Hand-over note: two-armed robot for stores and test labs

I visited a robot maker that sells to system integrators and research labs. Their clients want one machine to take totes from shelves and load benches where people work. They ask for a wheeled robot: a drive base with a lift column, a torso that rides on the column and bows at the waist, two seven-axis arms and a camera head.

What it must do:
- Carry 5 kg on each arm, gripper included, and reach at least 700 mm from the shoulder.
- Bring both tool flanges, pointing ahead, to any height from 300 to 1,700 mm, 300 mm ahead of the base, all shift long.
- Pass a door 800 mm wide and 2,000 mm high, and turn on the spot in a 1,100 mm aisle.
- Drive at 1.2 m/s on indoor concrete with door strips up to 5 mm.
- Weigh 220 kg at most, for the clients' goods lifts.
- Run 4 hours on a 48 V battery; their chargers are 48 V.

Grippers bolt to ISO 9409-1-50-4-M6 and plug in by a four-pole M8 plug (48 V, 2 A, CAN).

People walk past it. Finger gaps follow ISO 13854 and stops follow IEC 60204-1. If power fails, arms and torso must stay where they are, and a trapped person must still be freed. Nothing loose may catch a sleeve.

They expect 100 a year for about five years. Works cost should stay under €40,000, with no more than €100,000 for tooling.

The maker has its own assembly hall, machine shop and paint booth. Its regular suppliers cover moulding, forging, stamping, printed parts, foundry work of all kinds, sheet metal, welding, composites, extrusion, glass, gears, springs, electronics and drives.

## Design

**Two hands from 300 to 1,700 mm**

1. *Lift travel: 770 mm.* With the flange 300 ahead of the base and pointing forward, the wrist is 290 ahead of the shoulder. Upper arm and forearm (360 + 258 = 618) then give it √(618² − 290²) = 546 mm up or down. About 310 mm of travel would just do, with straight arms at both ends. With 770, the shoulder moves from 778 to 1,548 mm and the elbows stay bent: for the low shelf the wrist drops 478 of its 546 mm.

2. *A fixed column with the carriage inside.* A telescopic mast under the torso, in two sliding stages with 100 of overlap, closes to 485 mm for this travel. Standing at 240, it leaves the shoulder at 977, and the low shelf asks the wrist to drop 677.

3. *Ball screw 20 x 10, not a belt.* The lift carries about 58 kg loaded, or 570 N. The screw needs 570 × 0.01 / (2π × 0.9) = 1.0 Nm; the motor gives 2.4. A belt on a 40 mm pulley needs 11 Nm, so a gearbox, and a second brake in case it breaks.

4. *Two size 20 rails, two blocks each, 174 apart in height.* The waist's 280 Nm plus 570 N × 0.22 m, from the waist to the screw, put about 1.2 kN on each block, which is light duty. The rails sit on milled seats on two extruded 6063 uprights, dowelled at both ends to keep them parallel. Steel of the same section would weigh 2.9 times as much, high up and against the 220 kg limit.

5. *Two slots, 30 wide.* A 20 mm hip bracket runs in each. The carriage meets its buffers 26 from the slots' upper ends, where ISO 13854 asks 25 for a finger, and the hip covers stop 116 from the lower ones. The lower buffers stand on posts 90 high: straight on the drive block, they would let the torso down to 50 over the deck, where an arm needs 120. A bonded hat section stiffens the panel strip between the slots.

**Bowing under two stretched arms**

6. *Waist carried on both sides.* The left bracket takes the drive, the right one a 6908 bearing and the cables. Bowed 60° with both arms stretched, the waist sees 2 × 76 Nm from the arms, 2 × 17.7 kg × 9.81 × 0.26 m = 90 Nm from their weight at the shoulders, and about 20 from the torso: 262 Nm against 280. These weights are estimates, so 18 Nm to spare must be confirmed on the scales.

**One arm, used twice**

7. *Left and right arms are the same arm.* Link 1 is turned over on the right. Mirrored arms would need second casting patterns for the upper arm, elbow link and forearm.

8. *One joint cartridge in four sizes, 15 in all.* Each has a hollow strain-wave reducer, frameless motor, brake, two encoder rings and driver board. A planetary gear with 5 arcminutes of play would move the hand 1.2 mm at 812 mm, which is poor when two hands share a tote.

| Joints | Need, full load | Lasting / peak |
|---|---|---|
| J1, J2 | 24 payload + at most 36 arm = 60 Nm at the shelf; 76 stretched | 64 / 120 |
| J3, J4 | 5 × 9.81 × 0.452 = 22, plus about 10 | 39 / 70 |
| J5 to J7 | 5 × 9.81 × 0.194 = 9.5, plus the hand | 14 / 36 |

   The shoulder motor could hold 0.75 × 160 × 0.7 = 84 Nm; the reducer sets the 64. Its brake holds 0.7 × 160 = 112 Nm. Twelve M3 screws at 2.4 kN on an 84 circle carry 12 × 2,400 × 0.15 × 0.042 = 181 Nm by friction.

9. *Links sand cast in A356.* At 200 of each a year, die-casting tools for six links would use up the tooling money, and milling hollow links from solid wastes most of the block. Sand casting asks for 4.5 mm walls, 1.2° draft and 1.5 mm of stock at the seats.

**Upright on a base narrower than the door**

10. *Two driven wheels on the middle line, four casters.* The base turns about its centre in a 974 mm circle. With the wheels at the front casters' line, the far corner would sweep 1,590.

11. *Wheels on sprung arms, 400 N each.* With six rigid supports, a drive wheel could hang over a hollow. Slowing 200 kg at 1 m/s² takes 200 N, a friction of 0.25 on 800 N.

12. *Welded S235 chassis, battery low at the rear.* Here weight helps. 48 V × 45 Ah = 2,160 Wh allows 540 W on average for 4 hours.

**Covers within the tooling limit**

13. Only the two large torso shells are injection moulded, in ABS. If both moulds cost €50,000, that is €100 a robot over 500. Small covers are printed in PA12 and need no tools. The base cover is vacuum formed over one tool.

**Cables inside, and stops that hold**

14. Arm leads run through the hollow joints, with a slack turn behind each board. Four trunk cables hang in a loop inside the column.

15. The safety controller has a stop line to the wheel drive, the lift drive and each arm controller. A lidar field or contact edge stops the axes under power (category 2). The stop button stops them likewise, then opens two contactors (category 1), and the brakes close. A held button and a selector at the rear free one group: an arm sinks slowly, waist and lift only rise.

**Making**
- Chassis: S235, laser cut, some bent, welded, powder coated.
- Panels and arch: 5052 sheet, mostly 2 mm, laser cut and bent.
- Carriage, hip brackets and torso plates: milled 6061.
- Rotor shafts and cable tubes: 42CrMo4, turned, hardened and ground, because seals run on them at motor speed.
- Lights: printed resin on the chest, milled acrylic on the column.
- Bought: reducers, motors, brakes, bearings, rails, screw, wheels, casters, battery, controllers, sensors.

**Assembly and service**
1. Build the cartridges, then each arm from the wrist inward, plugging each lead before its cap closes.
2. Weld the chassis; fit casters, wheel units, battery, electrics, skirts and base cover.
3. Build the column with its lift, bolt it on, then fit panels and arch.
4. On the bench, hang the arms on the torso, close its shells and add the head. Then hang it between the hip brackets and plug it in under the right hip cover.
5. For service, unscrew the deck plate; then the base cover slides up the column, the rear skirt comes off and the battery draws out. The lift motor leaves through the battery's bay.

**Check against the brief**
- Door: met, 640 wide and 1,780 high, or about 1,800 over the head with the lift at the top.
- Aisle: met, 974 mm circle, arms hanging clear of the deck.
- Heights 300 to 1,700: met by geometry. Arms must be raised 60° before the lift goes to the bottom.
- Reach: met, 812 mm.
- 5 kg an arm: not yet shown at the shelf. With the load's centre about 50 mm beyond the flange, the shoulder bears at most 63 of 64 Nm and the wrist all of its 14, by estimate; arm and hand must be weighed. Missed for lasting work with longer grippers, which overload the wrist, and at 700 mm, which asks up to 70; there it is for holding and short moves. Larger reducers would need a thicker shoulder and forearm, and more room in the torso. To the buyer: do short moves suffice? If not, J1 and J2 need size 25 reducers and J5 and J6 size 17, and shoulder motors, J3, J4, fork root, waist and tipping must be worked out again.
- Speed: met, 860°/s on a 200 mm wheel is 1.5 m/s. It is held to 0.3 m/s with the torso raised or bowed.
- 5 mm strips: to be tested. Two evenly loaded casters need about 335 N, a friction of 0.42. With the arms ahead the front pair needs more: work out its load first, and fit larger casters if grip runs short.
- Mass: met by estimate, 190 kg; to be weighed.
- 4 hours: to be tested against 540 W.
- 48 V, tool flange and plug: met; the tool outlet is fused at 3 A.
- Finger gaps: met at the slots' lower ends, 116 mm; to be tested in the arms' folds. Missed at the upper ends: the 26 mm lets the buffers give by only 1, and behind the slots the rail blocks stop 9.5 under the head plate. Upper buffers on posts 36 high, not in the model yet, would leave 9.5 + 36 - 20 = 25.5. Missed behind the torso: upright, it stands 60 from the column, where an arm needs 120. The hip brackets must grow by 60, and tipping be worked out again. Open under the torso: on its lower buffers it stands 140 mm over the deck, and 140 - 20 = 120 with the 40 mm rubber squeezed by half, which is just what ISO 13854 asks for an arm. The real squeeze must be worked out, and the posts raised if it is more. Slowness alone spares no hand, but the lift also slows to 20 mm/s over the last 70 mm. Stops: to be tested. Freeing a person: missed behind the torso and at the slots' tops, until the release can also bow the waist and lower the lift.
- Power failure: met for arms and waist, whose brakes hold 112 Nm against 76 at the shoulder and 464 against 262 at the waist. The lift's brake is to be tested. The head has none and may nod.
- Loose cables: met but for the gripper's own lead. That can catch a sleeve, and still needs a clip at the tool band.
- Cost and tooling: not costed. The repeated arm, sand castings and printed covers serve them. Quotes must be held against €40,000 and €100,000 before release.

Weak spots: the fork link's root is estimated at 49 MPa with the loaded arm level, where the casting endures about 55, so it needs a fatigue test. A break would drop the arm, so a margin of 1.5 is asked, and 55 / 49 = 1.1 misses it: the root must first be thickened to 55 / 1.5 = 37 MPa or less. Its section has to be worked out, between the cable way and the shoulder link that turns beside it. Raised, bowed and fully stretched, an estimated 175 Nm keeps the rear casters down; they lift at about 1.3 m/s², so stops are ramped at 1. A power cut skips the ramp: with grip for a strip, the brakes slow it at 0.42 × 800 / 200 = 1.7. That lifts the rear casters but cannot tip it over. Held to 0.3 m/s, it has 200 × 0.3² / 2 = 9 J; with its centre of mass 175 / (200 × 1.3) = 0.67 m up, tipping takes (175 + 256)² / (2 × 200 × 9.81 × 0.67) = 71 J, less at most 800 × 0.018 = 14 J from the wheel springs. Their push, 800 × 0.32 = 256 Nm about the front casters, ends once the wheels hang 18 mm down. The wrist has 4.5 Nm left: about 2 go to the hand's own weight, and 2.5 Nm / 49 N lets the load's centre lie 50 mm beyond the flange.

The model that follows has no thicker root, longer hip brackets, upper buffer posts or larger reducers. Fork root, missed gaps and the buyer's answer hold up its release, since larger reducers would change arm castings and torso moulds.

design.py (build123d, millimetres) builds the pieces and their assembly, and ends with product, the parts list, where each made piece names the folder of its shop programs. Part 1 of 5:

FILE: design.py
"""Wheeled dual-arm robot: drive base, lift column, waist, two seven-axis arms and a camera head."""

import math
from bisect import bisect
from collections import defaultdict
from functools import cache
from itertools import accumulate
from types import SimpleNamespace

from build123d import *


# ---------------------------------------------------------------- main sizes
BASE_W, BASE_L, BASE_R = 624, 826, 98
COVER_Z0, COVER_Z1, PLINTH_Z = 240, 250, 298
COLUMN_W, COLUMN_D, COLUMN_TOP, COLUMN_R = 420, 255, 1541, 25
SLOT_X, SLOT_W, SLOT_Z0, SLOT_Z1 = 108, 30, 325, 1492
SLIT = (30, 8)  # runs on from the top of the left slot
WAIST_Y, WAIST_Z, HIP_R, STROKE = -150, 846, 85, 770
FINGER_GAP = 26  # the carriage stops so far from the slots' upper ends; ISO 13854 asks 25
BUFFER_POST = 90  # under the lower buffers: the torso stops 140 over the deck, or 120 with the rubber squeezed by half, as ISO 13854 asks for an arm
LIFT_DOWN = WAIST_Z - HIP_R - SLOT_Z0 - FINGER_GAP - BUFFER_POST
LIFT_UP = STROKE - LIFT_DOWN
SHOULDER_X, SHOULDER_Y, SHOULDER_Z, SPLAY = 231, -237, 1098, 30
UPPER_ARM, FOREARM, HAND, ELBOW_OFFSET = 360, 258, 194, 12
J1_SEAM, J3_SEAM, J5_SEAM, J7_SEAM = 111, 128, 126, 134  # from the shoulder, shoulder, elbow and wrist centres
J2_SEAM, J4_SEAM, J6_SEAM = 32.5, 23, 21  # from the arm's middle plane
SHOULDER_R, ELBOW_R, WRIST_R = 51, 45, 40
NECK_Y, NECK_Z, TILT_Z, HEAD_Z = -140, 1180, 1240, 1303
GAP, SEAM = 1, 0.3  # between links that turn; round covers
X, Y, Z = Vector(1, 0, 0), Vector(0, 1, 0), Vector(0, 0, 1)
MIDDLE = [(0, 0)]


# ---------------------------------------------------------------- features
PITCH = {2.5: 0.45, 3: 0.5, 4: 0.7, 5: 0.8, 6: 1, 8: 1.25, 10: 1.5, 12: 1.75}  # ISO 261 coarse
CLEAR = {2.5: 2.9, 3: 3.4, 4: 4.5, 5: 5.5, 6: 6.6, 8: 9, 10: 11, 12: 13.5}  # ISO 273 medium
COUNTERBORE = {3: 6.5, 4: 8, 5: 10, 6: 11, 8: 15}
PILOT, BOSS_PILOT = 2.3, 3.9  # for thread-forming screws of 2.9 and 4.8
POINT = math.tan(math.radians(20))  # of a 140 degree drill
FEATURES = []  # the turned outlines, plates, pockets and holes of the piece being built, in their order


def face(origin, out, x_dir=None):
    """A plane on a piece; out points away from the metal."""
    return Plane(origin=origin, z_dir=out, x_dir=x_dir or (Y if abs(Vector(out).X) > 0.999 else X))


def flipped(plane):
    return Plane(origin=plane.origin, x_dir=plane.x_dir, z_dir=-plane.z_dir)


def polar(r, angle):
    return r * math.cos(math.radians(angle)), r * math.sin(math.radians(angle))


def bolt_circle(d, count, first=None):
    return [polar(d / 2, (180 / count if first is None else first) + 360 * k / count) for k in range(count)]


def grid(xs, ys):
    return [(x, y) for x in xs for y in ys]


def both(v, middle=0):
    return middle - v, middle + v


def figure(points):
    """A flat outline through (x, y), (x, y, radius) or (x, y, -chamfer)."""
    edges, ends = [], []
    for k, p in enumerate(points):
        here, r = Vector(*p[:2]), p[2] if len(p) > 2 else 0
        a, b = ((Vector(*q[:2]) - here).normalized() for q in (points[k - 1], points[(k + 1) % len(points)]))
        half = math.radians(a.get_angle(b)) / 2
        back = r / math.tan(half) if r > 0 else -r
        ends.append((here + a * back, here + b * back))
        if r > 0:
            edges.append(Edge.make_three_point_arc(ends[-1][0], here + (a + b).normalized() * (r / math.sin(half) - r), ends[-1][1]))
        elif r < 0:
            edges.append(Edge.make_line(*ends[-1]))
    edges += [Edge.make_line(a[1], b[0]) for a, b in zip(ends, ends[1:] + ends[:1]) if (a[1] - b[0]).length > 1e-6]
    return Face(Wire(edges))


def oblong(x0, x1, y0, y1, r=0):
    return figure([(x0, y0, r), (x1, y0, r), (x1, y1, r), (x0, y1, r)])


def prism(shape, at, length):
    return Solid.extrude(at * shape, at.z_dir * length)


def box(x0, x1, y0, y1, z0, z1):
    return Solid.make_box(x1 - x0, y1 - y0, z1 - z0, Plane(origin=(x0, y0, z0)))


def rod(d, at, z0, z1, point=(0, 0)):
    return Solid.make_cylinder(d / 2, abs(z1 - z0), Plane(origin=at.from_local_coords((*point, min(z0, z1))), x_dir=at.x_dir, z_dir=at.z_dir))


def spun(points, at=Plane.XY):
    return at * Solid.revolve(Plane.XZ * figure(points), 360, Axis.Z)


def ring(inside, outside, z0, z1):
    return [(inside / 2, z0), (outside / 2, z0), (outside / 2, z1), (inside / 2, z1)]


def cut(*shapes):
    add(shapes, mode=Mode.SUBTRACT)


def turned(points, at=Plane.XY):
    """Revolves the half section (r, z) about at's axis."""
    revolve(at * (Plane.XZ * figure(points)), Axis(at.origin, at.z_dir))
    FEATURES.append(SimpleNamespace(kind="turned", at=at, points=points))


def plate(shape, at, thick):
    extrude(at * shape, thick, dir=at.z_dir)
    FEATURES.append(SimpleNamespace(kind="plate", at=at, shape=shape, depth=thick))


def pocket(shape, at, depth, through=False, floor_r=0):
    room = prism(shape, at, -depth)
    cut(room.fillet(floor_r, room.edges().group_by(Axis(at.origin, at.z_dir))[0]) if floor_r else room)
    FEATURES.append(SimpleNamespace(kind="pocket", at=at, shape=shape, depth=depth, through=through, floor_r=floor_r))


def holes(kind, at, points, d, depth, through=False, pitch=None):
    """Holes into the face at. "drill", "ream" (H7), "pin" (H7 to its point, for a dowel), "tap", "sink" (for a countersunk screw of size d), "bore" (flat bottom) or "seat" (H7, with a lead-in)."""
    r, pitch = d / 2, pitch or PITCH.get(d, 0)
    side = [(r, 0), (r, -depth), (0, -depth)]
    if kind == "tap" and not through:
        core, deep = (d - pitch) / 2, depth + 2 * pitch
        side = [(r, 0), (r, -depth), (core, -depth), (core, -deep), (0, -deep - core * POINT)]
    elif kind == "ream" and not through:
        side = [(r, 0), (r, -depth), (r - 0.1, -depth), (r - 0.1, -depth - 1.5), (0, -depth - 1.5 - (r - 0.1) * POINT)]
    elif kind in ("drill", "pin") and not through:
        side = [(r, 0), (r, -depth), (0, -depth - r * POINT)]
    elif kind == "sink":
        side = [(1.13 * d, 0), (CLEAR[d] / 2, CLEAR[d] / 2 - 1.13 * d), (CLEAR[d] / 2, -depth), (0, -depth)]
    elif kind == "seat":
        side = [(r + 0.4, 0), (r, -0.4), *side[1:]]
    tool = spun([(0, 0), *side])
    cut(*[tool.moved(at.location * Pos(*p)) for p in points])
    FEATURES.append(SimpleNamespace(kind=kind, at=at, points=list(points), d=d, pitch=pitch, depth=depth, through=through or kind == "sink"))


def screw_holes(at, points, size, thick, sunk=0):
    """Clearance holes through thick, counterbored sunk deep."""
    if sunk:
        holes("bore", at, points, COUNTERBORE[size], sunk)
    holes("drill", at.offset(-sunk), points, CLEAR[size], thick - sunk, True)


def strip(path, thick):
    """The section of bent sheet: path (x, y) or (x, y, radius) is one skin, the metal lies to its left."""
    spots = [Vector(*p[:2]) for p in path]
    lefts = [Z.cross(b - a).normalized() for a, b in zip(spots, spots[1:])]
    other = []
    for k, p in enumerate(path):
        a, b = lefts[max(k - 1, 0)], lefts[min(k, len(lefts) - 1)]
        spot = spots[k] + (a + b) * (thick / (1 + a.dot(b)))
        other.append((spot.X, spot.Y, p[2] - thick * math.copysign(1, a.cross(b).Z) if len(p) > 2 else 0))
    return figure([*path, *other[::-1]])


# ---------------------------------------------------------------- lofted bodies
def outline(x, y0, y1, z0, z1, n, mid, slope):
    """The section across X at x: y0 to y1 wide at height mid, z0 to z1 high. n: 2 an ellipse, 6 nearly square. Both halves lean in by slope, the draft."""
    y, half, edges = (y0 + y1) / 2, (y1 - y0) / 2, []
    for high, power in zip((z1 - mid, z0 - mid), n):
        lean = min(slope * abs(high), 0.6 * half)
        turns = [k * math.pi / 200 for k in range(201)]
        rise = [abs(math.sin(t)) ** (2 / power) if 0 < k < 200 else 0 for k, t in enumerate(turns)]
        fine = [(x, y + (half - lean * r) * math.copysign(abs(math.cos(t)) ** (2 / power), math.cos(t)), mid + high * r) for t, r in zip(turns, rise)]
        run = [0, *accumulate(math.dist(a, b) for a, b in zip(fine, fine[1:]))]
        spots = [(bisect(run, s := run[-1] * k / 12) - 1, s) for k in range(1, 12)]
        points = [fine[0], *([a + (b - a) * (s - run[i]) / (run[i + 1] - run[i]) for a, b in zip(fine[i], fine[i + 1])] for i, s in spots), fine[-1]]
        ways = [Vector(0, -lean, way * high).normalized() * (run[-1] / 12) for way in (1, -1)]
        edges.append(Edge.make_spline([Vector(*p) for p in points], ways, parameters=list(range(13)), scale=False))
    return Wire(edges)


def rounded(row, depth, how, edge=0):
    """Rows that close an end over depth: a "dome", a disc about "y" or "z" with that edge radius, or "flat" with an edge radius of depth."""
    x, y0, y1, z0, z1, n, mid = row
    y, rows = (y0 + y1) / 2, []
    for f in (0.12, 0.2, 0.3, 0.4, 0.5, 0.6, 0.7, 0.8, 0.87, 0.93, 0.97, 0.99, 1):
        rise = abs(depth) * math.sqrt(1 - f * f)
        back = edge - math.sqrt(edge**2 - max(rise + edge - abs(depth), 0) ** 2) if edge else 0
        fy, fz, dy, dz = {"dome": (f, f, 0, 0), "y": (1, f, back, 0), "z": (f, 1, 0, back), "flat": (1, 1, *[abs(depth) * (1 - f)] * 2)}[how]
        rows.append((x + depth - math.copysign(rise, depth), y + (y0 - y) * fy + dy, y + (y1 - y) * fy - dy, mid + (z0 - mid) * fz + dz, mid + (z1 - mid) * fz - dz, n, mid))
    return rows


def even(rows):
    """Rows at even steps, on curves that pass through the given ones and never overshoot them."""
    flat = [(*r[:5], *(r[5] if isinstance(r[5], tuple) else (r[5], r[5])), r[6]) for r in rows]
    steps = [math.hypot(b[0] - a[0], max(abs(v - u) for u, v in zip(a[1:5], b[1:5]))) for a, b in zip(flat, flat[1:])]
    rates = [[(v - u) / h for u, v in zip(a, b)] for a, b, h in zip(flat, flat[1:], steps)]
    slopes = [rates[0], *([2 * p * q / (p + q) if p * q > 0 else 0 for p, q in zip(a, b)] for a, b in zip(rates, rates[1:])), rates[-1]]
    out, count = [], min(max(round(sum(steps) / 12), 14), 36)
    for i in range(count):
        s, k = i * sum(steps) / (count - 1), 0
        while k < len(steps) - 1 and s > steps[k]:
            s, k = s - steps[k], k + 1
        t, h = s / steps[k], steps[k]
        r = [(1 + 2 * t) * (1 - t) ** 2 * a + t * (1 - t) ** 2 * h * p + t * t * (3 - 2 * t) * b + t * t * (t - 1) * h * q for a, b, p, q in zip(flat[k], flat[k + 1], slopes[k], slopes[k + 1])]
        out.append((*r[:5], (r[5], r[6]), r[7]))
    return out


def body(rows, at, wall=0.0, start=None, end=None, draft=0.0):
    """A smooth solid along at's X through rows (x, y0, y1, z0, z1, n, mid). With wall: the room inside it. start, end: (depth, how) close an end."""
    rows = [(*r[:6], r[6] if len(r) > 6 else 0) for r in rows]
    if wall:
        slope = lambda k, i: (rows[min(k + 1, len(rows) - 1)][i] - rows[max(k - 1, 0)][i]) / (rows[min(k + 1, len(rows) - 1)][0] - rows[max(k - 1, 0)][0])
        rows = [(r[0], *(r[i] + wall * math.hypot(1, slope(k, i)) * (1 if i % 2 else -1) for i in range(1, 5)), *r[5:]) for k, r in enumerate(rows)]
    for way, how in ((1, start), (-1, end)):
        first, rest = (rows[0], rows[1:]) if way > 0 else (rows[-1], rows[-2::-1])
        first = (first[0] + way * (wall if how else -bool(wall)), *first[1:])
        rows = ((rounded(first, way * max(how[0] - wall, 1), *how[1:]) if how else [first]) + rest)[::way]
    return Solid.make_loft([at * outline(*r, math.tan(math.radians(draft))) for r in even(rows)])


DOWN, AHEAD, UP = face((0, 0, 0), X, -Z), face((0, 0, 0), X, -Y), face((0, 0, 0), Y, Z)  # the way rows run


# ---------------------------------------------------------------- standard parts
CAP_HEAD = {2.5: (4.5, 2), 3: (5.5, 2.5), 4: (7, 3), 5: (8.5, 4), 6: (10, 5), 8: (13, 6), 10: (16, 8)}  # ISO 4762: head, key
CLINCH = {3: (4.2, 6.3, 1.5), 4: (5.4, 7.9, 2)}  # self-clinching nuts: hole, body, height
TIGHT = 0.01  # an outer ring in its seat
BEARINGS = {6002: (15, 32, 9), 6005: (25, 47, 12), 6701: (12, 18, 4), 6702: (15, 21, 4), 6704: (20, 27, 4), 6706: (30, 37, 4),
            6803: (17, 26, 5), 6804: (20, 32, 7), 6805: (25, 37, 7), 6808: (40, 52, 7), 6908: (40, 62, 12)}


def hexagon(flats):
    return figure(bolt_circle(flats / math.cos(math.pi / 6), 6))


def make_screw(norm, d, length):
    shank = [(0, -length), (d / 2, -length, -0.12 * d)]
    with BuildPart() as p:
        if norm == "ISO4762":
            head, top, key = CAP_HEAD[d][0], d, CAP_HEAD[d][1]
            turned([*shank, (d / 2, 0), (head / 2, 0), (head / 2, top, -0.08 * d), (0, top)])
        elif norm == "ISO7380":
            head, top, key = 1.9 * d, 0.55 * d, 0.63 * d
            turned([*shank, (d / 2, 0), (head / 2, 0), (head / 2, 0.2 * top), (0.36 * head, 0.72 * top), (0.2 * head, top), (0, top)])
        elif norm == "ISO10642":
            top, key = 0, 0.63 * d
            turned([*shank, (d / 2, -0.62 * d), (1.12 * d, 0), (0, 0)])
        elif norm == "ISO4026":
            top, key = 0, 0.5 * d
            turned([*shank, (d / 2, 0), (0, 0)])
        else:  # thread-forming pan head
            top, key = 0.8 * d, 0.7 * d
            turned([(0, -length), (0.3, -length), (d / 2, 0.8 * d - length), (d / 2, 0), (0.95 * d, 0), (0.95 * d, 0.45 * d), (0.62 * d, top), (0, top)])
        cut(prism(hexagon(key), Plane.XY.offset(top), -0.4 * d))
    return p.part


def make_ring(inside, outside, z0, z1):
    with BuildPart() as p:
        turned(ring(inside, outside, z0, z1))
    return p.part


def race(bearing):
    """The outside of a ball bearing's inner ring."""
    bore, outside, _ = BEARINGS[bearing]
    return bore + 0.32 * (outside - bore)


def make_bearing(bearing, inner):
    bore, outside, width = BEARINGS[bearing]
    return make_ring(bore, race(bearing), 0, width) if inner else make_ring(race(bearing) + 0.2, outside, 0, width)


def make_dowel(d, length):
    with BuildPart() as p:
        turned([(0, 0), (d / 2, 0, -0.1 * d), (d / 2, length, -0.1 * d), (0, length)])
    return p.part


def make_bush(d):
    """Cable bush for a hole of d in sheet; its collar lies on z = 0."""
    with BuildPart() as p:
        turned([(d / 2 - 1.5, -6, 0.4), (d / 2, -6, -0.5), (d / 2, 0), (d / 2 + 1.5, 0), (d / 2 + 1.5, 1.2), (d / 2 - 1.5, 1.2, 1)])
    return p.part


def make_cable_clamp(d, cables, cable_d):
    """A split rubber grommet whose slot grips cables that lie side by side along y."""
    with BuildPart() as p:
        turned([(0, -6), (d / 2, -6, -0.5), (d / 2, 0), (d / 2 + 1.5, 0), (d / 2 + 1.5, 1.2), (0, 1.2)])
        cut(prism(oblong(*both(cable_d / 2), *both((cables * (cable_d + 0.5) - 0.5) / 2), cable_d / 2 - 0.05), Plane.XY.offset(-7), 9))
    return p.part


def make_clinch_nut(d):
    hole, body, high = CLINCH[d]
    with BuildPart() as p:
        turned([(d / 2, -0.9), (hole / 2, -0.9), (hole / 2, 0), (body / 2, 0), (body / 2, high), (d / 2, high)])
    return p.part


def make_post(d, length, stud):
    """Hexagon spacer: a stud below, a tapped hole above."""
    with BuildPart() as p:
        plate(hexagon({2.5: 4.5, 3: 5.5, 6: 10}[d]), Plane.XY, length)
        turned([(0, 0), (d / 2, 0), (d / 2, -stud, -0.3), (0, -stud)])
        cut(rod(d, Plane.XY, length - 2.6 * d, length))
    return p.part


# ---------------------------------------------------------------- joint cartridges
# Four sizes of one pattern. The origin is the middle of the output face; the motor lies toward -z.
JOINT_SIZES = {
    "size": (14, 17, 20, 32),
    "ratio": (100, 100, 160, 160),
    "outside": (70, 80, 90, 142),  # of the reducer; the link's seat is H7
    "circle": (64, 74, 84, 132),  # mounting screws
    "rigid": (50, 60, 70, 110),  # rigid ring and output flange; the next link's pilot is H7
    "out_circle": (44, 54, 62, 100),
    "bolt": (3, 3, 3, 5),
    "bolts": (8, 12, 12, 12),
    "out_bolts": (8, 8, 16, 16),  # size 17 uses every second hole
    "flex": (36, 44, 52, 82),
    "flange_t": (4, 4.5, 5, 8),
    "rigid_t": (6, 6.5, 7.5, 14),
    "roller_t": (12, 14, 16, 24),
    "hat_t": (2, 2.5, 3, 4),
    "plate_t": (3, 3, 3, 5),
    "clamp_screw": (20, 25, 25, 40),
    "mount_screw": (25, 30, 30, 50),
    "link_screw": (20, 25, 25, 40),
    "link_wall": (5, 8, 7, 10),
    "dowel_l": (12, 12, 12, 20),
    "stator": (50, 60, 70, 115),
    "stator_bore": (30, 36, 42, 74),
    "stator_t": (15, 20, 22, 30),
    "rotor_bore": (22, 26, 31, 50),
    "bearing": (6803, 6804, 6805, 6808),
    "tube_bearing": (6701, 6702, 6704, 6706),  # carries the cable tube's tail; its bore is the tube's size
    "tube_seal": (16, 21, 26, 40),
    "tube_seal_t": (3, 3, 4, 4),
    "sleeve": (21, 24, 30, 43),
    "brake_t": (7, 9, 10, 15),
    "lead": (3, 3.5, 4.5, 4),  # that leaves the board
    "motor_nm": (0.3, 0.56, 0.75, 2.6),
    "amps": (3, 5, 10, 10),
    "brake_nm": (0.35, 0.65, 0.7, 2.9),  # through the gear: 1.5 times the load at rest or more, and under the reducer's repeated peak
    "rated": (14, 39, 64, 280),  # at most motor x ratio x 0.7, and at most the reducer's mean torque; 5 kg at full reach asks 76 of the shoulder, which it gives for short moves
    "peak": (36, 70, 120, 480),  # at most the reducer's repeated peak
    "speed": (225, 225, 180, 45),
    "reducer_g": (330, 470, 660, 2500),
    "motor_g": (87, 165, 230, 900),
    "brake_g": (65, 110, 170, 600),
}
END_FLOAT, SEAL_SQUEEZE, BONDED = 0.1, 0.6, 0.04  # of the rotor between its lips; of a seam's seal; play of a bonded hub
POST, POST_ANGLES, LEAD_HOLE, BOARD_T, SEAT_RING, DOWEL = 2.5, (60, 180, 300), 4.5, 1.6, 10, 3
CLIP_T, CLIP_REACH, CLIP_RISE = 1.5, 7.7, 4.5  # a lead clip's foot; its eye, from the screw and off the board
HEAD_SUNK, MOUNT_TAP, REGISTER, TUBE_COLLAR = 2.5, 8, 1, 1.5  # the mounting screws take 7 of thread; height of centring spigots; of the cable tube's collar


def joint_size(column):
    m = SimpleNamespace(**{name: row[column] for name, row in JOINT_SIZES.items()})
    m.shaft, m.bearing_d, m.bearing_t = BEARINGS[m.bearing]
    m.tube, m.tube_bearing_d, m.tube_bearing_t = BEARINGS[m.tube_bearing]
    m.play = 0.06 if m.outside > 100 else 0.015  # a side, of the pilots in their links
    m.journal = m.shaft + 0.01  # k5, hardened and ground for bearings and seal
    m.track, m.ring_seat, m.z_collar = m.tube - 0.02, m.tube - 0.62, -TUBE_COLLAR - 0.2  # of the cable tube
    m.can, m.posts, m.tail = m.stator + 6, m.stator - 4, m.shaft - 1
    m.rim, m.register = m.circle / 2 - m.bolt, m.flex / 2 + 1.25  # radii at which the reducer is centred: to the motor, to the output flange
    m.z_wave = -m.flange_t - REGISTER - 0.5
    m.z_nose = m.z_wave - m.tube_seal_t - 0.3
    m.z_hub = m.z_nose - 6
    m.z_roller = -m.flange_t - m.rigid_t
    m.z_heads = m.z_roller - 0.5
    m.z_rim = m.z_heads + m.bolt + 0.5
    m.z_hat = m.z_roller - m.roller_t
    m.z_plate = m.z_hat - m.hat_t
    m.z_can = m.z_plate - m.plate_t
    m.z_seat = m.z_heads - m.clamp_screw - 0.5
    m.z_stator = m.z_can - 1.5 - m.stator_t
    m.z_front, m.z_rear = m.z_can - 1, m.z_stator - 1  # the shaft's shoulders
    m.z_wall = m.z_rear - m.bearing_t - 1
    m.z_brake = m.z_wall - m.brake_t
    m.z_tail, m.z_sleeve = m.z_wall + 0.5, m.z_brake - 1.7
    m.z_end = m.z_sleeve + m.tube_bearing_t + 0.5  # of the rotor shaft
    m.z_ring = m.z_sleeve - 0.4  # the shoulder that sets the output encoder's air gap
    m.z_track = m.z_ring - 1.5
    m.z_board = m.z_brake - 5.5
    m.post_l = m.z_wall - 1.5 - m.z_board
    m.mount_points, m.out_points = bolt_circle(m.circle, m.bolts), bolt_circle(m.out_circle, m.out_bolts)
    m.clamp_points, m.dowel_point = bolt_circle(m.circle, 2, 0), [(-m.out_circle / 2, 0)]
    m.post_points, m.lead_point = [polar(m.posts / 2, a) for a in POST_ANGLES], [(m.posts / 2 - 1, 0)]
    m.wire_points = [polar(m.tube / 2 + 11.6, a) for a in (-66, -50)]  # outside the encoder rings
    return m


SMALL, MEDIUM, LARGE, WAIST = (joint_size(k) for k in range(4))


def level(z):
    return Plane.XY.offset(z)


def under(z):
    return flipped(level(z))


def make_motor_housing(m):
    bore, seat, lip = m.stator / 2, (m.bearing_d - TIGHT) / 2, m.bearing_d / 2 - 1.5
    with BuildPart() as p:
        turned([(bore, m.z_can, -0.3), (m.outside / 2 - m.play, m.z_can, -0.3), (m.outside / 2 - m.play, m.z_seat, -0.5), (m.can / 2, m.z_seat), (m.can / 2, m.z_wall, -0.5), (lip, m.z_wall),
                (lip, m.z_wall + 1 - END_FLOAT), (seat, m.z_wall + 1 - END_FLOAT), (seat, m.z_rear, -0.3), (bore - 1.5, m.z_rear), (bore - 1.5, m.z_stator), (bore, m.z_stator)])
        screw_holes(level(m.z_can), m.mount_points, m.bolt, m.z_can - m.z_seat)
        holes("tap", level(m.z_can), m.clamp_points, m.bolt, m.z_can - m.z_seat, True)
        holes("tap", under(m.z_wall), m.post_points, POST, m.z_stator - m.z_wall, True)
        holes("drill", under(m.z_wall), m.lead_point, LEAD_HOLE, m.z_stator - m.z_wall, True)
    return p.part


def make_bearing_plate(m):
    """One spigot centres it in the motor housing, the other centres the reducer on it."""
    seat, lip, hub, z_lip = (m.bearing_d - TIGHT) / 2, m.bearing_d / 2 - 1.5, m.bearing_d / 2 + 3, m.z_front + m.bearing_t
    with BuildPart() as p:
        turned([(seat, z_lip + 4.5, -0.3), (hub, z_lip + 4.5, -0.5), (hub, m.z_hat - 1), (m.rim - 0.01, m.z_hat - 1, -0.3), (m.rim - 0.01, m.z_plate), (m.outside / 2 - 0.1, m.z_plate, -0.3), (m.outside / 2 - 0.1, m.z_can, -0.3),
                (m.stator / 2 - 0.015, m.z_can), (m.stator / 2 - 0.015, m.z_front, -0.3), (seat, m.z_front, -0.3), (seat, z_lip), (lip, z_lip), (lip, z_lip + 1), (seat, z_lip + 1)])
        screw_holes(level(m.z_plate), m.mount_points + m.clamp_points, m.bolt, m.plate_t)
    return p.part


def make_rotor_shaft(m):
    bore, tail, seat, shoulder, rotor = m.tube / 2 + 0.5, (m.tail - BONDED) / 2, m.journal / 2, m.shaft / 2 + 1.2, (m.rotor_bore - BONDED) / 2
    with BuildPart() as p:
        turned([(bore, m.z_nose), (tail, m.z_nose, -0.3), (tail, m.z_hub), (seat, m.z_hub, -0.25), (seat, m.z_front), (shoulder, m.z_front), (shoulder, m.z_front - 1),
                (rotor + 1.5, m.z_front - 1), (rotor + 1.5, m.z_front - 2.5), (rotor, m.z_front - 2.5), (rotor, m.z_rear + 1, -0.5), (shoulder, m.z_rear + 1), (shoulder, m.z_rear), (seat, m.z_rear),
                (seat, m.z_tail, -0.25), (tail, m.z_tail), (tail, m.z_end, -0.3), (bore, m.z_end)])
    return p.part


def make_tail_sleeve(m):
    """Bonded on the rotor shaft's tail: it holds the cable tube's bearing, and carries brake disc and encoder ring."""
    r, bore, seat = (m.sleeve - BONDED) / 2, m.tail / 2, (m.tube_bearing_d - TIGHT) / 2
    lip = min(bore, seat) - 0.6
    with BuildPart() as p:
        turned([(bore, m.z_tail - 0.1, -0.3), (r, m.z_tail - 0.1, -0.3), (r, m.z_sleeve, -0.3), (seat, m.z_sleeve, -0.3), (seat, m.z_end - 0.5), (lip, m.z_end - 0.5), (lip, m.z_end), (bore, m.z_end)])
    return p.part


def make_output_flange(m):
    bore, collar, back = m.tube / 2 + 0.01, m.tube / 2 + 2.1, -m.flange_t - REGISTER
    with BuildPart() as p:
        turned([(collar, 0, -0.3), (m.rigid / 2 - m.play, 0, -0.5), (m.rigid / 2 - m.play, -m.flange_t, -0.3), (m.register - 0.01, -m.flange_t), (m.register - 0.01, back, -0.3), (bore, back, -0.3),
                (bore, -TUBE_COLLAR - 0.2), (collar, -TUBE_COLLAR - 0.2)])
        screw_holes(level(0), m.out_points, m.bolt, m.flange_t)
        holes("ream", level(0), m.dowel_point, DOWEL, m.flange_t, True)
    return p.part


def make_cable_tube(m):
    """Its collar stops in the output flange, and its tail lies in a ball bearing. It is hardened and plunge-ground, since the inner seal runs on it at the motor's speed."""
    r, step, bore = m.track / 2, m.ring_seat / 2, m.tube / 2 - 1
    with BuildPart() as p:
        turned([(bore, -0.2, -0.8), (r + 2, -0.2, -0.3), (r + 2, m.z_collar), (r, m.z_collar), (r, m.z_ring), (step, m.z_ring), (step, m.z_track), (bore, m.z_track, -0.3)])
    return p.part


def make_lead_clip(d):
    """It lies under a screw of the driver board and grips the outgoing lead, so that no twist reaches the soldered cores."""
    eye = face((-1, CLIP_REACH, CLIP_RISE), -X)
    with BuildPart() as p:
        plate(oblong(-5, 3, -3, 3, 1), Plane.XY, CLIP_T)
        add([rod(d + 2, eye, 0, 4), box(-5, -1, 2.5, CLIP_REACH, 1, CLIP_RISE)])
        cut(rod(d, eye, 0, 4))
        screw_holes(level(CLIP_T), MIDDLE, POST, CLIP_T)
    return p.part


def make_driver_board(m):
    with BuildPart() as p:
        with BuildSketch():
            Circle(m.can / 2)
            Circle(m.tube / 2, mode=Mode.SUBTRACT)
            with Locations((0, m.can / 2)):
                RectangleRounded(9, 12, 2, mode=Mode.SUBTRACT)  # for the cable that comes in
            with Locations(*m.post_points):
                Circle(1.35, mode=Mode.SUBTRACT)
            if m is not SMALL:  # plated, for the power cores that go on to the next joint
                with Locations(*m.wire_points):
                    Circle(2.15 / 2, mode=Mode.SUBTRACT)
        extrude(amount=BOARD_T)
    return p.part


def make_rigid_ring(m):
    with BuildPart() as p:
        turned([(m.flex / 2 + 0.05, m.z_roller), (m.rigid / 2 - 0.1, m.z_roller), (m.rigid / 2 - 0.1, -m.flange_t), (m.register, -m.flange_t), (m.register, m.z_wave + 0.3), (m.flex / 2 + 0.05, m.z_wave + 0.3)])
        screw_holes(level(-m.flange_t), m.out_points, m.bolt, m.rigid_t)
        holes("bore", level(-m.flange_t), m.dowel_point, DOWEL, m.rigid_t)
    return p.part


def raceway(m, play):
    r, z = (m.out_circle + m.circle) / 4 + play, m.z_roller - m.roller_t / 2
    return [(r, z + 2), (r + 2, z), (r, z - 2)]


def make_roller_inner(m):
    way = raceway(m, 0)
    with BuildPart() as p:
        turned([(m.flex / 2 + 1, m.z_roller), (way[0][0], m.z_roller), *way, (way[0][0], m.z_hat + 0.5), (m.flex / 2 + 1, m.z_hat + 0.5)])
        holes("bore", level(m.z_roller), m.out_points, m.bolt, 2.6 * m.bolt)
    return p.part


def make_roller_outer(m):
    way = raceway(m, 0.05)
    with BuildPart() as p:
        turned([(m.outside / 2 - 0.015, m.z_heads), (way[0][0], m.z_heads), *way, (way[0][0], m.z_hat + REGISTER + 0.1), (m.rim, m.z_hat + REGISTER + 0.1), (m.rim, m.z_hat), (m.outside / 2 - 0.015, m.z_hat)])
        holes("bore", level(m.z_heads), m.mount_points, COUNTERBORE[m.bolt], HEAD_SUNK)
        screw_holes(level(m.z_heads), m.mount_points + m.clamp_points, m.bolt, m.z_heads - m.z_hat)
    return p.part


def make_flexspline(m):
    r, rim, z = m.flex / 2, m.rim, m.z_hat - 0.1
    with BuildPart() as p:
        turned([(r - 0.5, m.z_wave), (r, m.z_wave), (r, z), (rim - 1, z), (rim - 1, m.z_hat + REGISTER), (rim - 0.01, m.z_hat + REGISTER), (rim - 0.01, m.z_hat), (m.outside / 2 - 0.1, m.z_hat),
                (m.outside / 2 - 0.1, m.z_plate), (rim, m.z_plate), (rim, z - 0.5), (r - 0.5, z - 0.5)])
        screw_holes(level(m.z_hat), m.mount_points + m.clamp_points, m.bolt, m.hat_t)
    return p.part


def make_brake(m):
    r, bore, disc = m.posts / 2 - 3, m.sleeve / 2 + 2, m.posts / 2 - 5
    with BuildPart() as p:
        turned([(bore, m.z_wall), (m.can / 2 - 1, m.z_wall), (m.can / 2 - 1, m.z_wall - 1.5), (r, m.z_wall - 1.5), (r, m.z_brake), (bore, m.z_brake),
                (bore, m.z_wall - 3.1), (disc, m.z_wall - 3.1), (disc, m.z_wall - 1.4), (bore, m.z_wall - 1.4)])
        screw_holes(level(m.z_wall), m.post_points, POST, 1.5)
        holes("bore", level(m.z_wall), m.lead_point, LEAD_HOLE, m.brake_t)
    return p.part


def make_brake_disc(m):
    bore, hub, disc = m.sleeve / 2, m.sleeve / 2 + 1.5, m.posts / 2 - 5.5
    with BuildPart() as p:
        turned([(bore, m.z_wall - 1), (hub, m.z_wall - 1), (hub, m.z_wall - 1.5), (disc, m.z_wall - 1.5), (disc, m.z_wall - 3), (hub, m.z_wall - 3), (hub, m.z_brake + 2), (bore, m.z_brake + 2)])
    return p.part


def make_wave_generator(m):
    r, bore, hub, floor = m.flex / 2 - 0.55, m.tail / 2, m.tube_seal / 2 + 3, m.z_wave - m.tube_seal_t
    with BuildPart() as p:
        turned([(m.tube_seal / 2, m.z_wave), (r, m.z_wave), (r, m.z_roller), (hub, m.z_roller), (hub, m.z_hub), (bore, m.z_hub), *[(bore, floor), (m.tube_seal / 2, floor)] * (m.tube_seal > m.tail)])
    return p.part


def make_tube_seal(m):
    """It sits in the wave generator, and keeps the reducer's grease out of the hollow shaft."""
    return make_ring(m.track, m.tube_seal, m.z_wave - m.tube_seal_t, m.z_wave)


def make_stator(m):
    return make_ring(m.stator_bore, m.stator - 0.05, m.z_stator, m.z_can - 1.5)


def make_rotor(m):
    return make_ring(m.rotor_bore, m.stator_bore - 1, m.z_stator, m.z_front - 2.5)


def make_shaft_seal(m):
    return make_ring(m.shaft, m.bearing_d, m.z_front + m.bearing_t + 1, m.z_front + m.bearing_t + 4.5)


def make_lip_seal(m):
    return make_ring(m.outside + 1, m.outside + 4, m.z_rim - 2, m.z_rim + GAP + SEAL_SQUEEZE)


def make_output_encoder_ring(m):
    return make_ring(m.tube - 0.58, m.tube + 11, m.z_track, m.z_ring)


def make_motor_encoder_ring(m):
    bore, hub, track = m.sleeve / 2, m.sleeve / 2 + 1.5, m.tube / 2 + 6
    with BuildPart() as p:
        turned([(bore, m.z_brake + 2), (hub, m.z_brake + 2), (hub, m.z_brake - 0.4), (track + 4, m.z_brake - 0.4), (track + 4, m.z_track), (track, m.z_track), (track, m.z_sleeve), (bore, m.z_sleeve)])
    return p.part


def mount_seat(m, at, mouth=None, through=0):
    """The seat of a cartridge in its link. Without mouth, the link runs up to the seam and takes the lip seal."""
    if mouth is None:
        mouth = m.z_rim - 2
        holes("bore", at.offset(m.z_rim), MIDDLE, m.outside + 4, 2)
    holes("seat", at.offset(mouth), MIDDLE, m.outside, mouth - m.z_seat)
    holes("tap", at.offset(m.z_seat), m.mount_points, m.bolt, through or MOUNT_TAP, bool(through))


def output_seat(m, at, way, mouth=None):
    """The pilot and bolt circle on which a link sits on a cartridge's output; way is the hole for the cables."""
    mouth = m.z_rim + GAP if mouth is None else mouth
    holes("seat", flipped(at.offset(mouth)), MIDDLE, m.rigid, -mouth)
    screw_holes(flipped(at), m.out_points, m.bolt, m.link_wall)
    holes("drill", flipped(at), m.dowel_point, DOWEL + 0.1, m.link_wall, True)
    if way:
        holes("bore", flipped(at), MIDDLE, way, m.link_wall, True)


# ---------------------------------------------------------------- arm
# Links 1 and 2 are drawn about the shoulder centre, 3 and 4 about the elbow centre, 5 and 6 about the wrist centre.
WALL, DRAFT, STOCK, SHELL = 4.5, 1.2, 1.5, 2.2  # castings: wall, draft, stock for machining; printed caps
LEAN = math.tan(math.radians(DRAFT))
SPIGOT_D, SPIGOT_END, HUB_SCREW_AT, J1_FACE = 84, 137, 127, 145  # link 1 in the shoulder hub
SPIGOT_FIT = SPIGOT_D - 0.1
FORK_FLOOR, FORK_RIM, FORK_PLUG = -70, -80, -99
FORK_ROOT_R = 5  # where the cheek meets the cup's rim, under the fork cover
FORK_WAY, FORK_HAUNCH = 26, 30  # width of the cable way in the cheek; beside it the cheek is solid down to the cup's floor, and runs into the cup's wall at this angle
ELBOW_BACK, ELBOW_END, ELBOW_CHEEK = -41, -58, 47
WRIST_BACK, WRIST_END, WRIST_CHEEK, HAND_R, HAND_FLOOR = -33, -48, 45, 41, 50  # both end caps leave room for a slack turn of the lead behind the board
BAND_R, BAND_TOP, SOCKET_Z, SOCKET_ANGLE, SOCKET_PITCH = 42, 180, 163, -30, 0.75

J1_AT = face((-J1_FACE, 0, 0), X, Z)
J2_AT = face((0, -J2_SEAM + LARGE.z_rim, 0), -Y, -Z)
J3_IN_FORK = face((0, 0, -J3_SEAM - GAP / 2 - MEDIUM.z_rim), Z, -Y)
J3_AT = face((0, -ELBOW_OFFSET, UPPER_ARM + J3_IN_FORK.origin.Z), Z, -Y)
J4_AT = face((J4_SEAM - MEDIUM.z_rim, 0, 0), X, -Y)
J5_IN_ELBOW = face((0, -J5_SEAM - GAP / 2 - SMALL.z_rim, ELBOW_OFFSET), Y, X)
J5_AT = face((0, FOREARM + J5_IN_ELBOW.origin.Y, 0), Y, X)
J6_AT = face((J6_SEAM - SMALL.z_rim, 0, 0), X, Z)
J7_AT = face((0, 0, J7_SEAM - SMALL.z_rim), Z, X)
FOREARM_WALL = J5_IN_ELBOW.origin.Y + SMALL.link_wall
FORK_SCREWS = [(x, (FORK_FLOOR + FORK_RIM) / 2) for x in both(8)]  # x, z; over the cable way, where the cheek carries least
FOREARM_SCREWS = [(-98, z) for z in both(14, ELBOW_OFFSET)]  # y, z
CAP_SCREW, CHEEK_ROOM = [(-14, 0)], 50  # the radius that is cleared for the next link's cheek

FORK_ROWS = [(-SHOULDER_R, -67, 67, -51, 51, 4.6), (8, -67, 67, -51, 51, 4.6), (42, -61, 61, -51, 51, 3.3), (78, -53.5, 53.5, -51, 51, 2.25), (104, -51, 51, -51, 51, 2), (J3_SEAM - GAP / 2, -51, 51, -51, 51, 2)]
UPPER_ROWS = [(J3_SEAM + GAP / 2 - UPPER_ARM, -63, 39, -51, 51, 2), (-186, -63, 39, -51, 51, 2), (-142, -52, 39, -47, 49, 2.5), (-98, -35, 40, -39, 46, 3.5), (-58, -26, 40, -35, 43, 4.2), (-38, -26, 38, -35, 41, 4.2), (-16, -34, 36, -35, 40, 4.2)]
ELBOW_ROWS = [(2, -4, 42, -30, 43, (3.6, 2.5)), (26, -10, 44, -32, 45, (3.6, 2.5)), (48, -14, 42, -35, 44, (3.4, 2.5)), (74, -28, 37, -38, 42, 2.7), (102, -47, 31, -40, 40, 2.15), (116, -52, 28, -40, 40, 2), (J5_SEAM - GAP / 2, -52, 28, -40, 40, 2)]
FOREARM_ROWS = [(J5_SEAM + GAP / 2 - FOREARM, -40, 40, -40, 40, 2), (-100, -40, 40, -40, 40, 2), (-74, -37, 39, -37, 36, 2.3), (-56, -33, 38, -32, 29, 2.8), (-40, -29, 37, -29, 23, 3.2), (-12, -30, 34, -28, 18, 3.4)]
HAND_ROWS = [(-J7_SEAM, -41, 41, -41, 41, 2), (-80, -41, 41, -41, 41, 2), (-54, -40, 40, -41, 42, (2.2, 2)), (-32, -37, 37, -41, 44, (3.4, 2)), (-8, -40, 40, -41, WRIST_CHEEK, (5, 2)), (WRIST_R, -40, 40, -41, WRIST_CHEEK, (5, 2))]


@cache
def fork_skin(wall=0):
    return body(FORK_ROWS, DOWN, wall, start=(SHOULDER_R, "y", 20), draft=DRAFT)


@cache
def upper_skin(wall=0):
    return body(UPPER_ROWS, DOWN, wall, draft=DRAFT)


@cache
def elbow_skin(wall=0):
    return body(ELBOW_ROWS, AHEAD, wall, draft=DRAFT)


@cache
def forearm_skin(wall=0):
    return body(FOREARM_ROWS, AHEAD, wall, draft=DRAFT)


@cache
def hand_skin(wall=0):
    return body(HAND_ROWS, DOWN, wall, end=(WRIST_R, "z", 12), draft=DRAFT)


def barrel(r, x0, x1):
    return spun([(0, x0), (r + x0 * LEAN, x0), (r, 0), (r - x1 * LEAN, x1), (0, x1)], Plane.YZ)


def elbow_disc(x0=J4_SEAM + GAP):
    return spun([(0, x0), (ELBOW_R + (J4_SEAM - x0) * LEAN, x0), (ELBOW_R + (J4_SEAM - ELBOW_CHEEK) * LEAN, ELBOW_CHEEK, 12), (0, ELBOW_CHEEK)], Plane.YZ)


def seat_core(m, at, r, end):
    """The cored bore under a cartridge's seat, which widens to r behind the seat ring and runs on to end."""
    mouth, neck, z = m.outside / 2 - STOCK, (m.can + 1) / 2 - STOCK, m.z_seat - SEAT_RING
    return spun([(0, m.z_rim + 20), (mouth - 0.6, m.z_rim + 20), (mouth, m.z_rim), (mouth, m.z_seat + STOCK, 1), (neck, m.z_seat + STOCK, 1), (neck, z, 1), (r, z, 2), (r, end), (0, end)], at)


def cast_seat(m, at):
    mount_seat(m, at)
    holes("bore", at.offset(m.z_seat), MIDDLE, m.can + 1, SEAT_RING, True)


def cap_points(m):
    return bolt_circle(m.can + 11, 2, 90 * (m is SMALL))


def cheek_pocket(m, at, d, top):
    """The recess in a cheek for the bolt heads, the cable and the cap."""
    holes("bore", at.offset(top), MIDDLE, d, top - m.link_wall)
    holes("tap", at.offset(m.link_wall), CAP_SCREW, 3, m.link_wall, True)


def cheek_cap(skin, m, at, d, ceiling, top):
    with BuildPart() as p:
        add(skin & rod(d - 2 * SEAM, at, m.link_wall, top + 1))
        cut(rod(d - 2 * SEAM - 2 * SHELL, at, 0, ceiling), prism(oblong(d / 2 - 6, d, -5, 5), at, ceiling))
        add(rod(8, at, m.link_wall, ceiling + 0.5, CAP_SCREW[0]))
        holes("bore", at.offset(top + 1), CAP_SCREW, 6, 3)
        holes("drill", at.offset(top - 2), CAP_SCREW, CLEAR[3], top, True)
    return p.part


def end_cap(m, r, back, end):
    r += back * LEAN
    at = face((back, 0, 0), -X, Y)
    with BuildPart() as p:
        turned([(0, back - end), (r, back - end, 10), (r, 0), (r - SHELL, 0), (r - SHELL, back - end - SHELL, 10 - SHELL), (0, back - end - SHELL)], at)
        add([rod(9, at, 0, back - end, point) & spun([(0, 0), (r - 1, 0), (r - 1, back - end - 1, 9), (0, back - end - 1)], at) for point in cap_points(m)])
        holes("bore", at.offset(back - end), cap_points(m), 6, back - end - 3)
        holes("drill", at.offset(3), cap_points(m), CLEAR[3], 3, True)
    return p.part


SWING = [(60, 60), (-68, 60), (-52, 0, 50), (-68, -60), (60, -60)]  # what the fork's cheeks sweep beside link 1


def shoulder_outside(stock=0):
    barrel_at, tube_at, r = face((0, 0, 0), Y), face((0, 0, 0), -X, Z), SHOULDER_R - 0.5
    tube = spun([(0, 0), (r, 0), (r, J1_SEAM + stock, 0 if stock else -0.5), (SPIGOT_FIT / 2 + stock, J1_SEAM + 1.5 * stock),
                 (SPIGOT_FIT / 2 + stock, SPIGOT_END + stock, -0.8), (0, SPIGOT_END + stock)], tube_at)
    return tube.fuse(rod(2 * SHOULDER_R, barrel_at, -J2_SEAM - 4, J2_SEAM + 4))


@cache
def shoulder_room():
    r = SHOULDER_R - WALL
    tube = spun([(0, 20), (27, 20), (27, 68), (r, 78, 3), (r, J1_SEAM - WALL, 3), (SPIGOT_D / 2 - 6.5, J1_SEAM - WALL, 2), (SPIGOT_D / 2 - 6.5, SPIGOT_END + 22), (0, SPIGOT_END + 22)], face((0, 0, 0), -X, Z))
    return tube.cut(rod(2 * SHOULDER_R + 2, J2_AT, LARGE.z_seat - SEAT_RING - 3, 20)).fuse(seat_core(LARGE, J2_AT, r, LARGE.z_rim - 2 * J2_SEAM - 20))


def hub_screw_planes(r):
    return [face(Vector(-HUB_SCREW_AT, 0, 0) + way * r, way, X) for way in (Vector(0, *point) for point in bolt_circle(2, 6, 0))]


def make_shoulder_link():
    with BuildPart() as p:
        add(shoulder_outside())
        cut(shoulder_room())
        for side in (-1, 1):
            pocket(figure(SWING), face((0, side * SHOULDER_R, 0), Y * side), SHOULDER_R - J2_SEAM)
        cast_seat(LARGE, J2_AT)
        for at in hub_screw_planes(SPIGOT_D / 2):
            holes("tap", at, MIDDLE, 5, 7, True)
    return p.part


def make_shoulder_hub():
    m, r, top = LARGE, SHOULDER_R - 0.5, J1_FACE - J1_SEAM
    with BuildPart() as p:
        turned([(SPIGOT_D / 2, top, -0.5), (r, top, -0.5), (r, m.z_rim + GAP, -0.5), (m.rigid / 2, m.z_rim + GAP, -0.4), (m.rigid / 2, 0), (15, 0), (15, m.link_wall), (SPIGOT_D / 2, m.link_wall)], J1_AT)
        screw_holes(flipped(J1_AT), m.out_points, m.bolt, m.link_wall)
        holes("drill", flipped(J1_AT), m.dowel_point, DOWEL + 0.1, m.link_wall, True)
        for at in hub_screw_planes(r):
            holes("sink", at, MIDDLE, 5, r - SPIGOT_D / 2 + 0.5)
    return p.part


FORK_CAP_D, FORK_TOP = 74, FORK_ROWS[0][2] + J2_AT.origin.Y
FORK_CUP = J3_IN_FORK.origin.Z + MEDIUM.link_wall
# J3 and J5 get a short lead before they are seated. It meets the lead from J2 or J4 at a plug under the fork cover or the elbow cover
ARM_PLUG = (10, 9, 25)  # width, height, length
FORK_PLUG_AT, ELBOW_PLUG_AT = face((-36, 6, FORK_CUP + STOCK), Z, Y), face((J4_SEAM + GAP, -80, 6), -X, (0, *polar(1, 155)))


@cache
def fork_room():
    root, floor = -J2_SEAM - GAP, FORK_CUP + STOCK
    run, rise = polar(60, FORK_HAUNCH)
    half = [(FORK_WAY / 2, -70), (FORK_WAY / 2, root, 5), (FORK_WAY / 2 + run, root + rise), (FORK_WAY / 2 + run, 70)]
    inside = fork_skin(WALL) & prism(figure(half + [(-x, *rest) for x, *rest in half[::-1]]), level(floor), -22 - floor)
    inside = inside.cut(box(-60, 60, -J2_SEAM - GAP - WALL, 80, FORK_RIM - 5, 0), rod(LARGE.rigid + 10, J2_AT, -20, LARGE.link_wall + STOCK))
    return inside.fuse(rod(FORK_CAP_D - 2 * STOCK, J2_AT, LARGE.link_wall + STOCK + 0.01, FORK_TOP + 18), rod(37, J3_IN_FORK, -28, 12),
                       prism(oblong(-40, 40, -28.5, 36, 26), level(FORK_RIM - 7), 12))


def make_fork_link():
    with BuildPart() as p:
        add(fork_skin())
        cut(fork_room())
        pocket(oblong(-60, 60, -60, -FORK_RIM), face((0, 70, 0), Y), 70 + J2_SEAM + GAP, floor_r=FORK_ROOT_R)
        output_seat(LARGE, J2_AT, 18)
        cheek_pocket(LARGE, J2_AT, FORK_CAP_D, FORK_TOP + 1)
        output_seat(MEDIUM, J3_IN_FORK, 40)
        cut(rod(MEDIUM.out_circle + 9, J3_IN_FORK, MEDIUM.link_wall, MEDIUM.link_wall + 4))  # the bolt heads' face
        holes("tap", face((0, -J2_SEAM, 0), Y), [(x, -z) for x, z in FORK_SCREWS], 3, GAP + WALL, True)
        holes("tap", face((SHOULDER_R, 0, FORK_PLUG), X), MIDDLE, 4, WALL + 0.5, True)  # for the blanking screw
    return p.part

def make_fork_cover():
    inner = J2_SEAM + GAP
    with BuildPart() as p:
        add(fork_skin() & prism(figure([(-inner, 60), (-inner, FORK_RIM + SEAM, FORK_ROOT_R), (80, FORK_RIM + SEAM), (80, 60)]), Plane.YZ.offset(-60), 120))
        cut(box(-60, 60, -inner - 1, inner, FORK_FLOOR, 60), fork_skin(SHELL + 0.3) & box(-60, 60, inner + SHELL, 80, FORK_FLOOR + 2, 60))
        cut(rod(LARGE.outside + 1, face((0, 0, 0), Y), inner - 1, inner + SHELL + 1))
        for x, z in FORK_SCREWS:
            holes("bore", face((x, 70, z), Y), MIDDLE, 6.2, 70 + inner - 4)
            holes("drill", face((x, 4 - inner, z), Y), MIDDLE, CLEAR[3], 4, True)
    return p.part


def make_fork_cap():
    return cheek_cap(fork_skin(), LARGE, J2_AT, FORK_CAP_D, FORK_TOP - 7, FORK_TOP)


def barrel_room(inside, m, at, r, seam, back, tube_m, tube_at):
    """The core of a link that carries one cartridge in its barrel and one in its tube."""
    ring_end = tube_m.z_seat - SEAT_RING
    inside = inside.cut(rod(150, tube_at, ring_end - 2, 20), rod(2 * r + 1, at, m.z_seat - SEAT_RING - 3, 40), rod(2 * (CHEEK_ROOM + WALL), Plane.YZ, seam - WALL, 70))
    bore = seat_core(m, at, r - WALL - 0.5, back - at.origin.X - 20)
    bore = bore.cut(*[rod(9, Plane.YZ, back - STOCK, at.origin.X + m.z_seat, point) for point in cap_points(m)])
    return inside.fuse(bore, seat_core(tube_m, tube_at, tube_m.can / 2 + 4, ring_end - 6))


def barrel_link(skin, room, m, at, r, seam, back, tube_m, tube_at):
    with BuildPart() as p:
        add([skin, barrel(r, back, seam + 2)])
        cut(room)
        holes("bore", face((seam + 32, 0, 0), X), MIDDLE, 2 * CHEEK_ROOM, 32)
        cast_seat(m, at)
        cast_seat(tube_m, tube_at)
        holes("tap", face((back, 0, 0), -X, Y), cap_points(m), 3, 6)
    return p.part


UPPER = (MEDIUM, J4_AT, ELBOW_R, J4_SEAM, ELBOW_BACK, MEDIUM, J3_AT)
LOWER = (SMALL, J6_AT, WRIST_R, J6_SEAM, WRIST_BACK, SMALL, J5_AT)


def make_upper_arm():
    return barrel_link(upper_skin(), barrel_room(upper_skin(WALL), *UPPER), *UPPER)


def make_forearm():
    return barrel_link(forearm_skin(), barrel_room(forearm_skin(WALL), *LOWER), *LOWER)


def make_elbow_end_cap():
    return end_cap(MEDIUM, ELBOW_R, ELBOW_BACK, ELBOW_END)


def make_wrist_end_cap():
    return end_cap(SMALL, WRIST_R, WRIST_BACK, WRIST_END)


ELBOW_CAP_D, ELBOW_TOP = 68, ELBOW_CHEEK - J4_AT.origin.X


def make_elbow_link():
    inner = face((J4_SEAM + GAP, 0, 0), -X, Y)
    with BuildPart() as p:
        add([elbow_skin(), elbow_disc(J4_SEAM - 4)])
        pocket(oblong(FOREARM_WALL, 55, -60, 60), face((-42, 0, 0), -X, Y), 42 + J4_SEAM + GAP)
        output_seat(MEDIUM, J4_AT, 16)
        cheek_pocket(MEDIUM, J4_AT, ELBOW_CAP_D, ELBOW_TOP + 1)
        pocket(oblong(-66, -30, -4, 8, 5), inner, 15)  # cable way
        pocket(oblong(-40, -20, -7, 7, 5), inner, 15.5)  # its window into the cheek passes a plug
        pocket(oblong(2, 30, -4.5, 4.5, 3.5), J4_AT.offset(MEDIUM.link_wall), 5)
        output_seat(SMALL, J5_IN_ELBOW, 16)
        holes("tap", inner, [(y, -z) for y, z in FOREARM_SCREWS], 3, 6)
    return p.part


def make_elbow_cover():
    inner = J4_SEAM + GAP
    with BuildPart() as p:
        add(elbow_skin() & box(-50, inner - SEAM, FOREARM_WALL + SEAM, -10, -60, 60))
        cut(elbow_skin(SHELL).cut(rod(2 * (ELBOW_R + 2 + SHELL), Plane.YZ, -60, 60)), rod(2 * (ELBOW_R + 2), Plane.YZ, -60, 60))
        add([rod(9, Plane.YZ, -45, inner, point) & elbow_skin(1) for point in FOREARM_SCREWS])
        holes("bore", face((-45, 0, 0), -X, Y), [(y, -z) for y, z in FOREARM_SCREWS], 6, 45 + inner - 3)
        holes("drill", face((inner - 3, 0, 0), -X, Y), [(y, -z) for y, z in FOREARM_SCREWS], CLEAR[3], 3, True)
    return p.part


def make_elbow_cap():
    return cheek_cap(elbow_disc(), MEDIUM, J4_AT, ELBOW_CAP_D, ELBOW_TOP - 2.5, ELBOW_TOP)


HAND_CAP_D, HAND_TOP = 60, WRIST_CHEEK - J6_AT.origin.X


@cache
def hand_room():
    floor = HAND_FLOOR + WALL - J7_AT.origin.Z
    way = prism(oblong(J6_SEAM + 8, WRIST_CHEEK - 8, -8, 8, 3), level(HAND_CAP_D / 2 - 1), HAND_FLOOR - 18)
    return seat_core(SMALL, J7_AT, HAND_R - WALL - 0.5, floor).fuse(way, prism(oblong(J6_AT.origin.X + SMALL.link_wall + 0.5, WRIST_CHEEK - 5, -5, 5, 2), level(24), 10))


def make_wrist_link():
    with BuildPart() as p:
        add(hand_skin())
        cut(hand_room())
        pocket(oblong(-55, 55, -HAND_FLOOR, 55), face((-42, 0, 0), -X, Y), 42 + J6_SEAM + GAP)
        output_seat(SMALL, J6_AT, 16)
        cheek_pocket(SMALL, J6_AT, HAND_CAP_D, HAND_TOP + 1)
        cast_seat(SMALL, J7_AT)
    return p.part


def make_wrist_cap():
    return cheek_cap(hand_skin(), SMALL, J6_AT, HAND_CAP_D, HAND_TOP - 4.5, HAND_TOP)


FLANGE_SCREWS = bolt_circle(74, 4)
TOOL_POST, TOOL_STUD, TOOL_POSTS, TOOL_BOARD_D = 8, 4, grid(both(14.5), [0]), 48  # the tool board holds the socket's fuse
TOOL_FLOOR, TOOL_INLET, TOOL_OUTLET = J7_AT.offset(SMALL.link_wall), (0, 15), (0, -15)
SOCKET_AT = face((*polar(BAND_R - 0.5, SOCKET_ANGLE), SOCKET_Z), (*polar(1, SOCKET_ANGLE), 0), Z)


def make_tool_band():
    m, z0, z1 = SMALL, J7_SEAM + GAP, J7_AT.origin.Z
    with BuildPart() as p:
        turned([(m.rigid / 2, z0, -0.4), (BAND_R, z0, -0.5), (BAND_R, z0 + 10), (BAND_R - 0.5, z0 + 10), (BAND_R - 0.5, BAND_TOP, -0.8), (32, BAND_TOP, -0.4), (32, z1 + m.link_wall), (8, z1 + m.link_wall), (8, z1), (m.rigid / 2, z1)])
        screw_holes(flipped(J7_AT), m.out_points, m.bolt, m.link_wall)
        holes("drill", flipped(J7_AT), m.dowel_point, DOWEL + 0.1, m.link_wall, True)
        holes("tap", flipped(J7_AT), TOOL_POSTS, POST, m.link_wall, True)
        holes("tap", level(BAND_TOP), FLANGE_SCREWS, 4, 8)
        holes("bore", SOCKET_AT, MIDDLE, 18, 3)
        holes("tap", SOCKET_AT.offset(-3), MIDDLE, 10, 7.5, True, SOCKET_PITCH)
    return p.part


def make_tool_board():
    with BuildPart() as p:
        with BuildSketch():
            Circle(TOOL_BOARD_D / 2)
            Circle(SMALL.tube / 2, mode=Mode.SUBTRACT)
            with Locations(*TOOL_POSTS):
                Circle(1.35, mode=Mode.SUBTRACT)
        extrude(amount=BOARD_T)
    return p.part


def make_tool_flange():
    """ISO 9409-1-50-4-M6: rim 63, recess 31.5 H7, four M6 and a 6 H7 dowel hole on a circle of 50."""
    top = BAND_TOP + 6
    with BuildPart() as p:
        turned([(10, BAND_TOP - 2), (31.985, BAND_TOP - 2, -0.4), (31.985, BAND_TOP), (BAND_R, BAND_TOP, -0.8), (BAND_R, top, -1.5), (31.49, top), (31.49, HAND, -0.8), (15.75, HAND, -0.5), (15.75, HAND - 6), (10, HAND - 6)])
        holes("tap", level(HAND), bolt_circle(50, 4), 6, 10)
        holes("ream", level(HAND), [(25, 0)], 6, HAND - BAND_TOP + 2, True)
        holes("bore", level(HAND), FLANGE_SCREWS, 8, HAND - top + 3)
        screw_holes(level(top - 3), FLANGE_SCREWS, 4, 3)
    return p.part


def make_tool_socket():
    """M8 socket, IEC 61076-2-104; its mounting thread is M10 x 0.75."""
    with BuildPart() as p:
        turned([(0, -12), (5, -12), (5, 0), (7, 0), (7, 3.5, -0.6), (4, 3.5), (4, 1), (2.8, 1), (2.8, 3), (0, 3)])
    return p.part


# ---------------------------------------------------------------- torso
HIP_T, HIP_HALF, HIP_IN, HIP_OUT, CARRIAGE_Y = 20, 65, 90, 135, 8
HIP_X = SLOT_X - HIP_T / 2
HIP_COVER_SCREWS = [(-15, -39), (105, -39)]  # y, z from the waist axis
HIP_BOLTS, HIP_DOWELS = (-54, -22, 22, 54), both(38)
WAIST_AT = face((HIP_X + 3, WAIST_Y, WAIST_Z), X, Y)
DRIVE_PLATE, IDLER_PLATE, PLATE_FRONT, PLATE_BACK = (25, 50), (-85, -70), -187, -88
DECK_Z, DECK_T, YOKE_Z, YOKE_T, MOUNT_HALF, MOUNT_FRONT, MOUNT_T = 1030, 12, 1150, 8, 52, -26, 25
IDLER_BEARING, STUB_D, STUB_SCREWS, CARRIER_T, LIGHT_LEAD = 6908, 43, bolt_circle(54, 4), 5, (0, 1085)
TORSO_WALL, SPLIT_Y, COLLAR_Z, WAY_R = 3, -165, 1161, SHOULDER_R + 2
CAMERA_W, CAMERA_H, CAMERA_D, CHEST_CAMERA_Z, HEAD_CAMERA_Z, CAMERA_SCREWS = 124, 29, 27, 968, 1316, both(47.5)  # two M4, 95 apart in its back
USB_WAY = (16, 10)  # passes a USB-C plug
BAR_Z, CHEVRON = 1075, [(-47, 1127), (-26, 1094, 12), (26, 1094, 12), (47, 1127)]
PLATE_XS = [sum(DRIVE_PLATE) / 2, sum(IDLER_PLATE) / 2]
CARRIER_ZS, CHEST_POST_X, LIGHT_POSTS, LIGHT_POST = (938, 1012), 60, [(x, 1117) for x in both(12)], 35
HUB, TORSO_UNITS = (32, 28, 16), {"Torso hub": (-29, 996), "Servo supply": (6, 1000)}
HUB_SCREWS = [q for x, z in TORSO_UNITS.values() for q in grid(both(8, x), both(HUB[1] / 2 + 6, z))]
DRIVE_SCREWS = [(PLATE_XS[0] + x, y) for x, y in ((-5.5, -179), (0, -146), (0, -112), (-6, -97), (6, -97))]  # they carry the waist's torque
IDLER_SCREWS = grid([PLATE_XS[1]], (-179, -95))
DECK_SCREWS, DECK_DOWELS = DRIVE_SCREWS + IDLER_SCREWS, grid(PLATE_XS, (-163, -128))  # the dowels set both waist bearings on one axis
POLE, PAIR_L, USB_PAIR = 7.9, 41.2, (13, 7.5)  # a Powerpole 45 housing, and the length of a mated pair; a USB-C plug in its socket
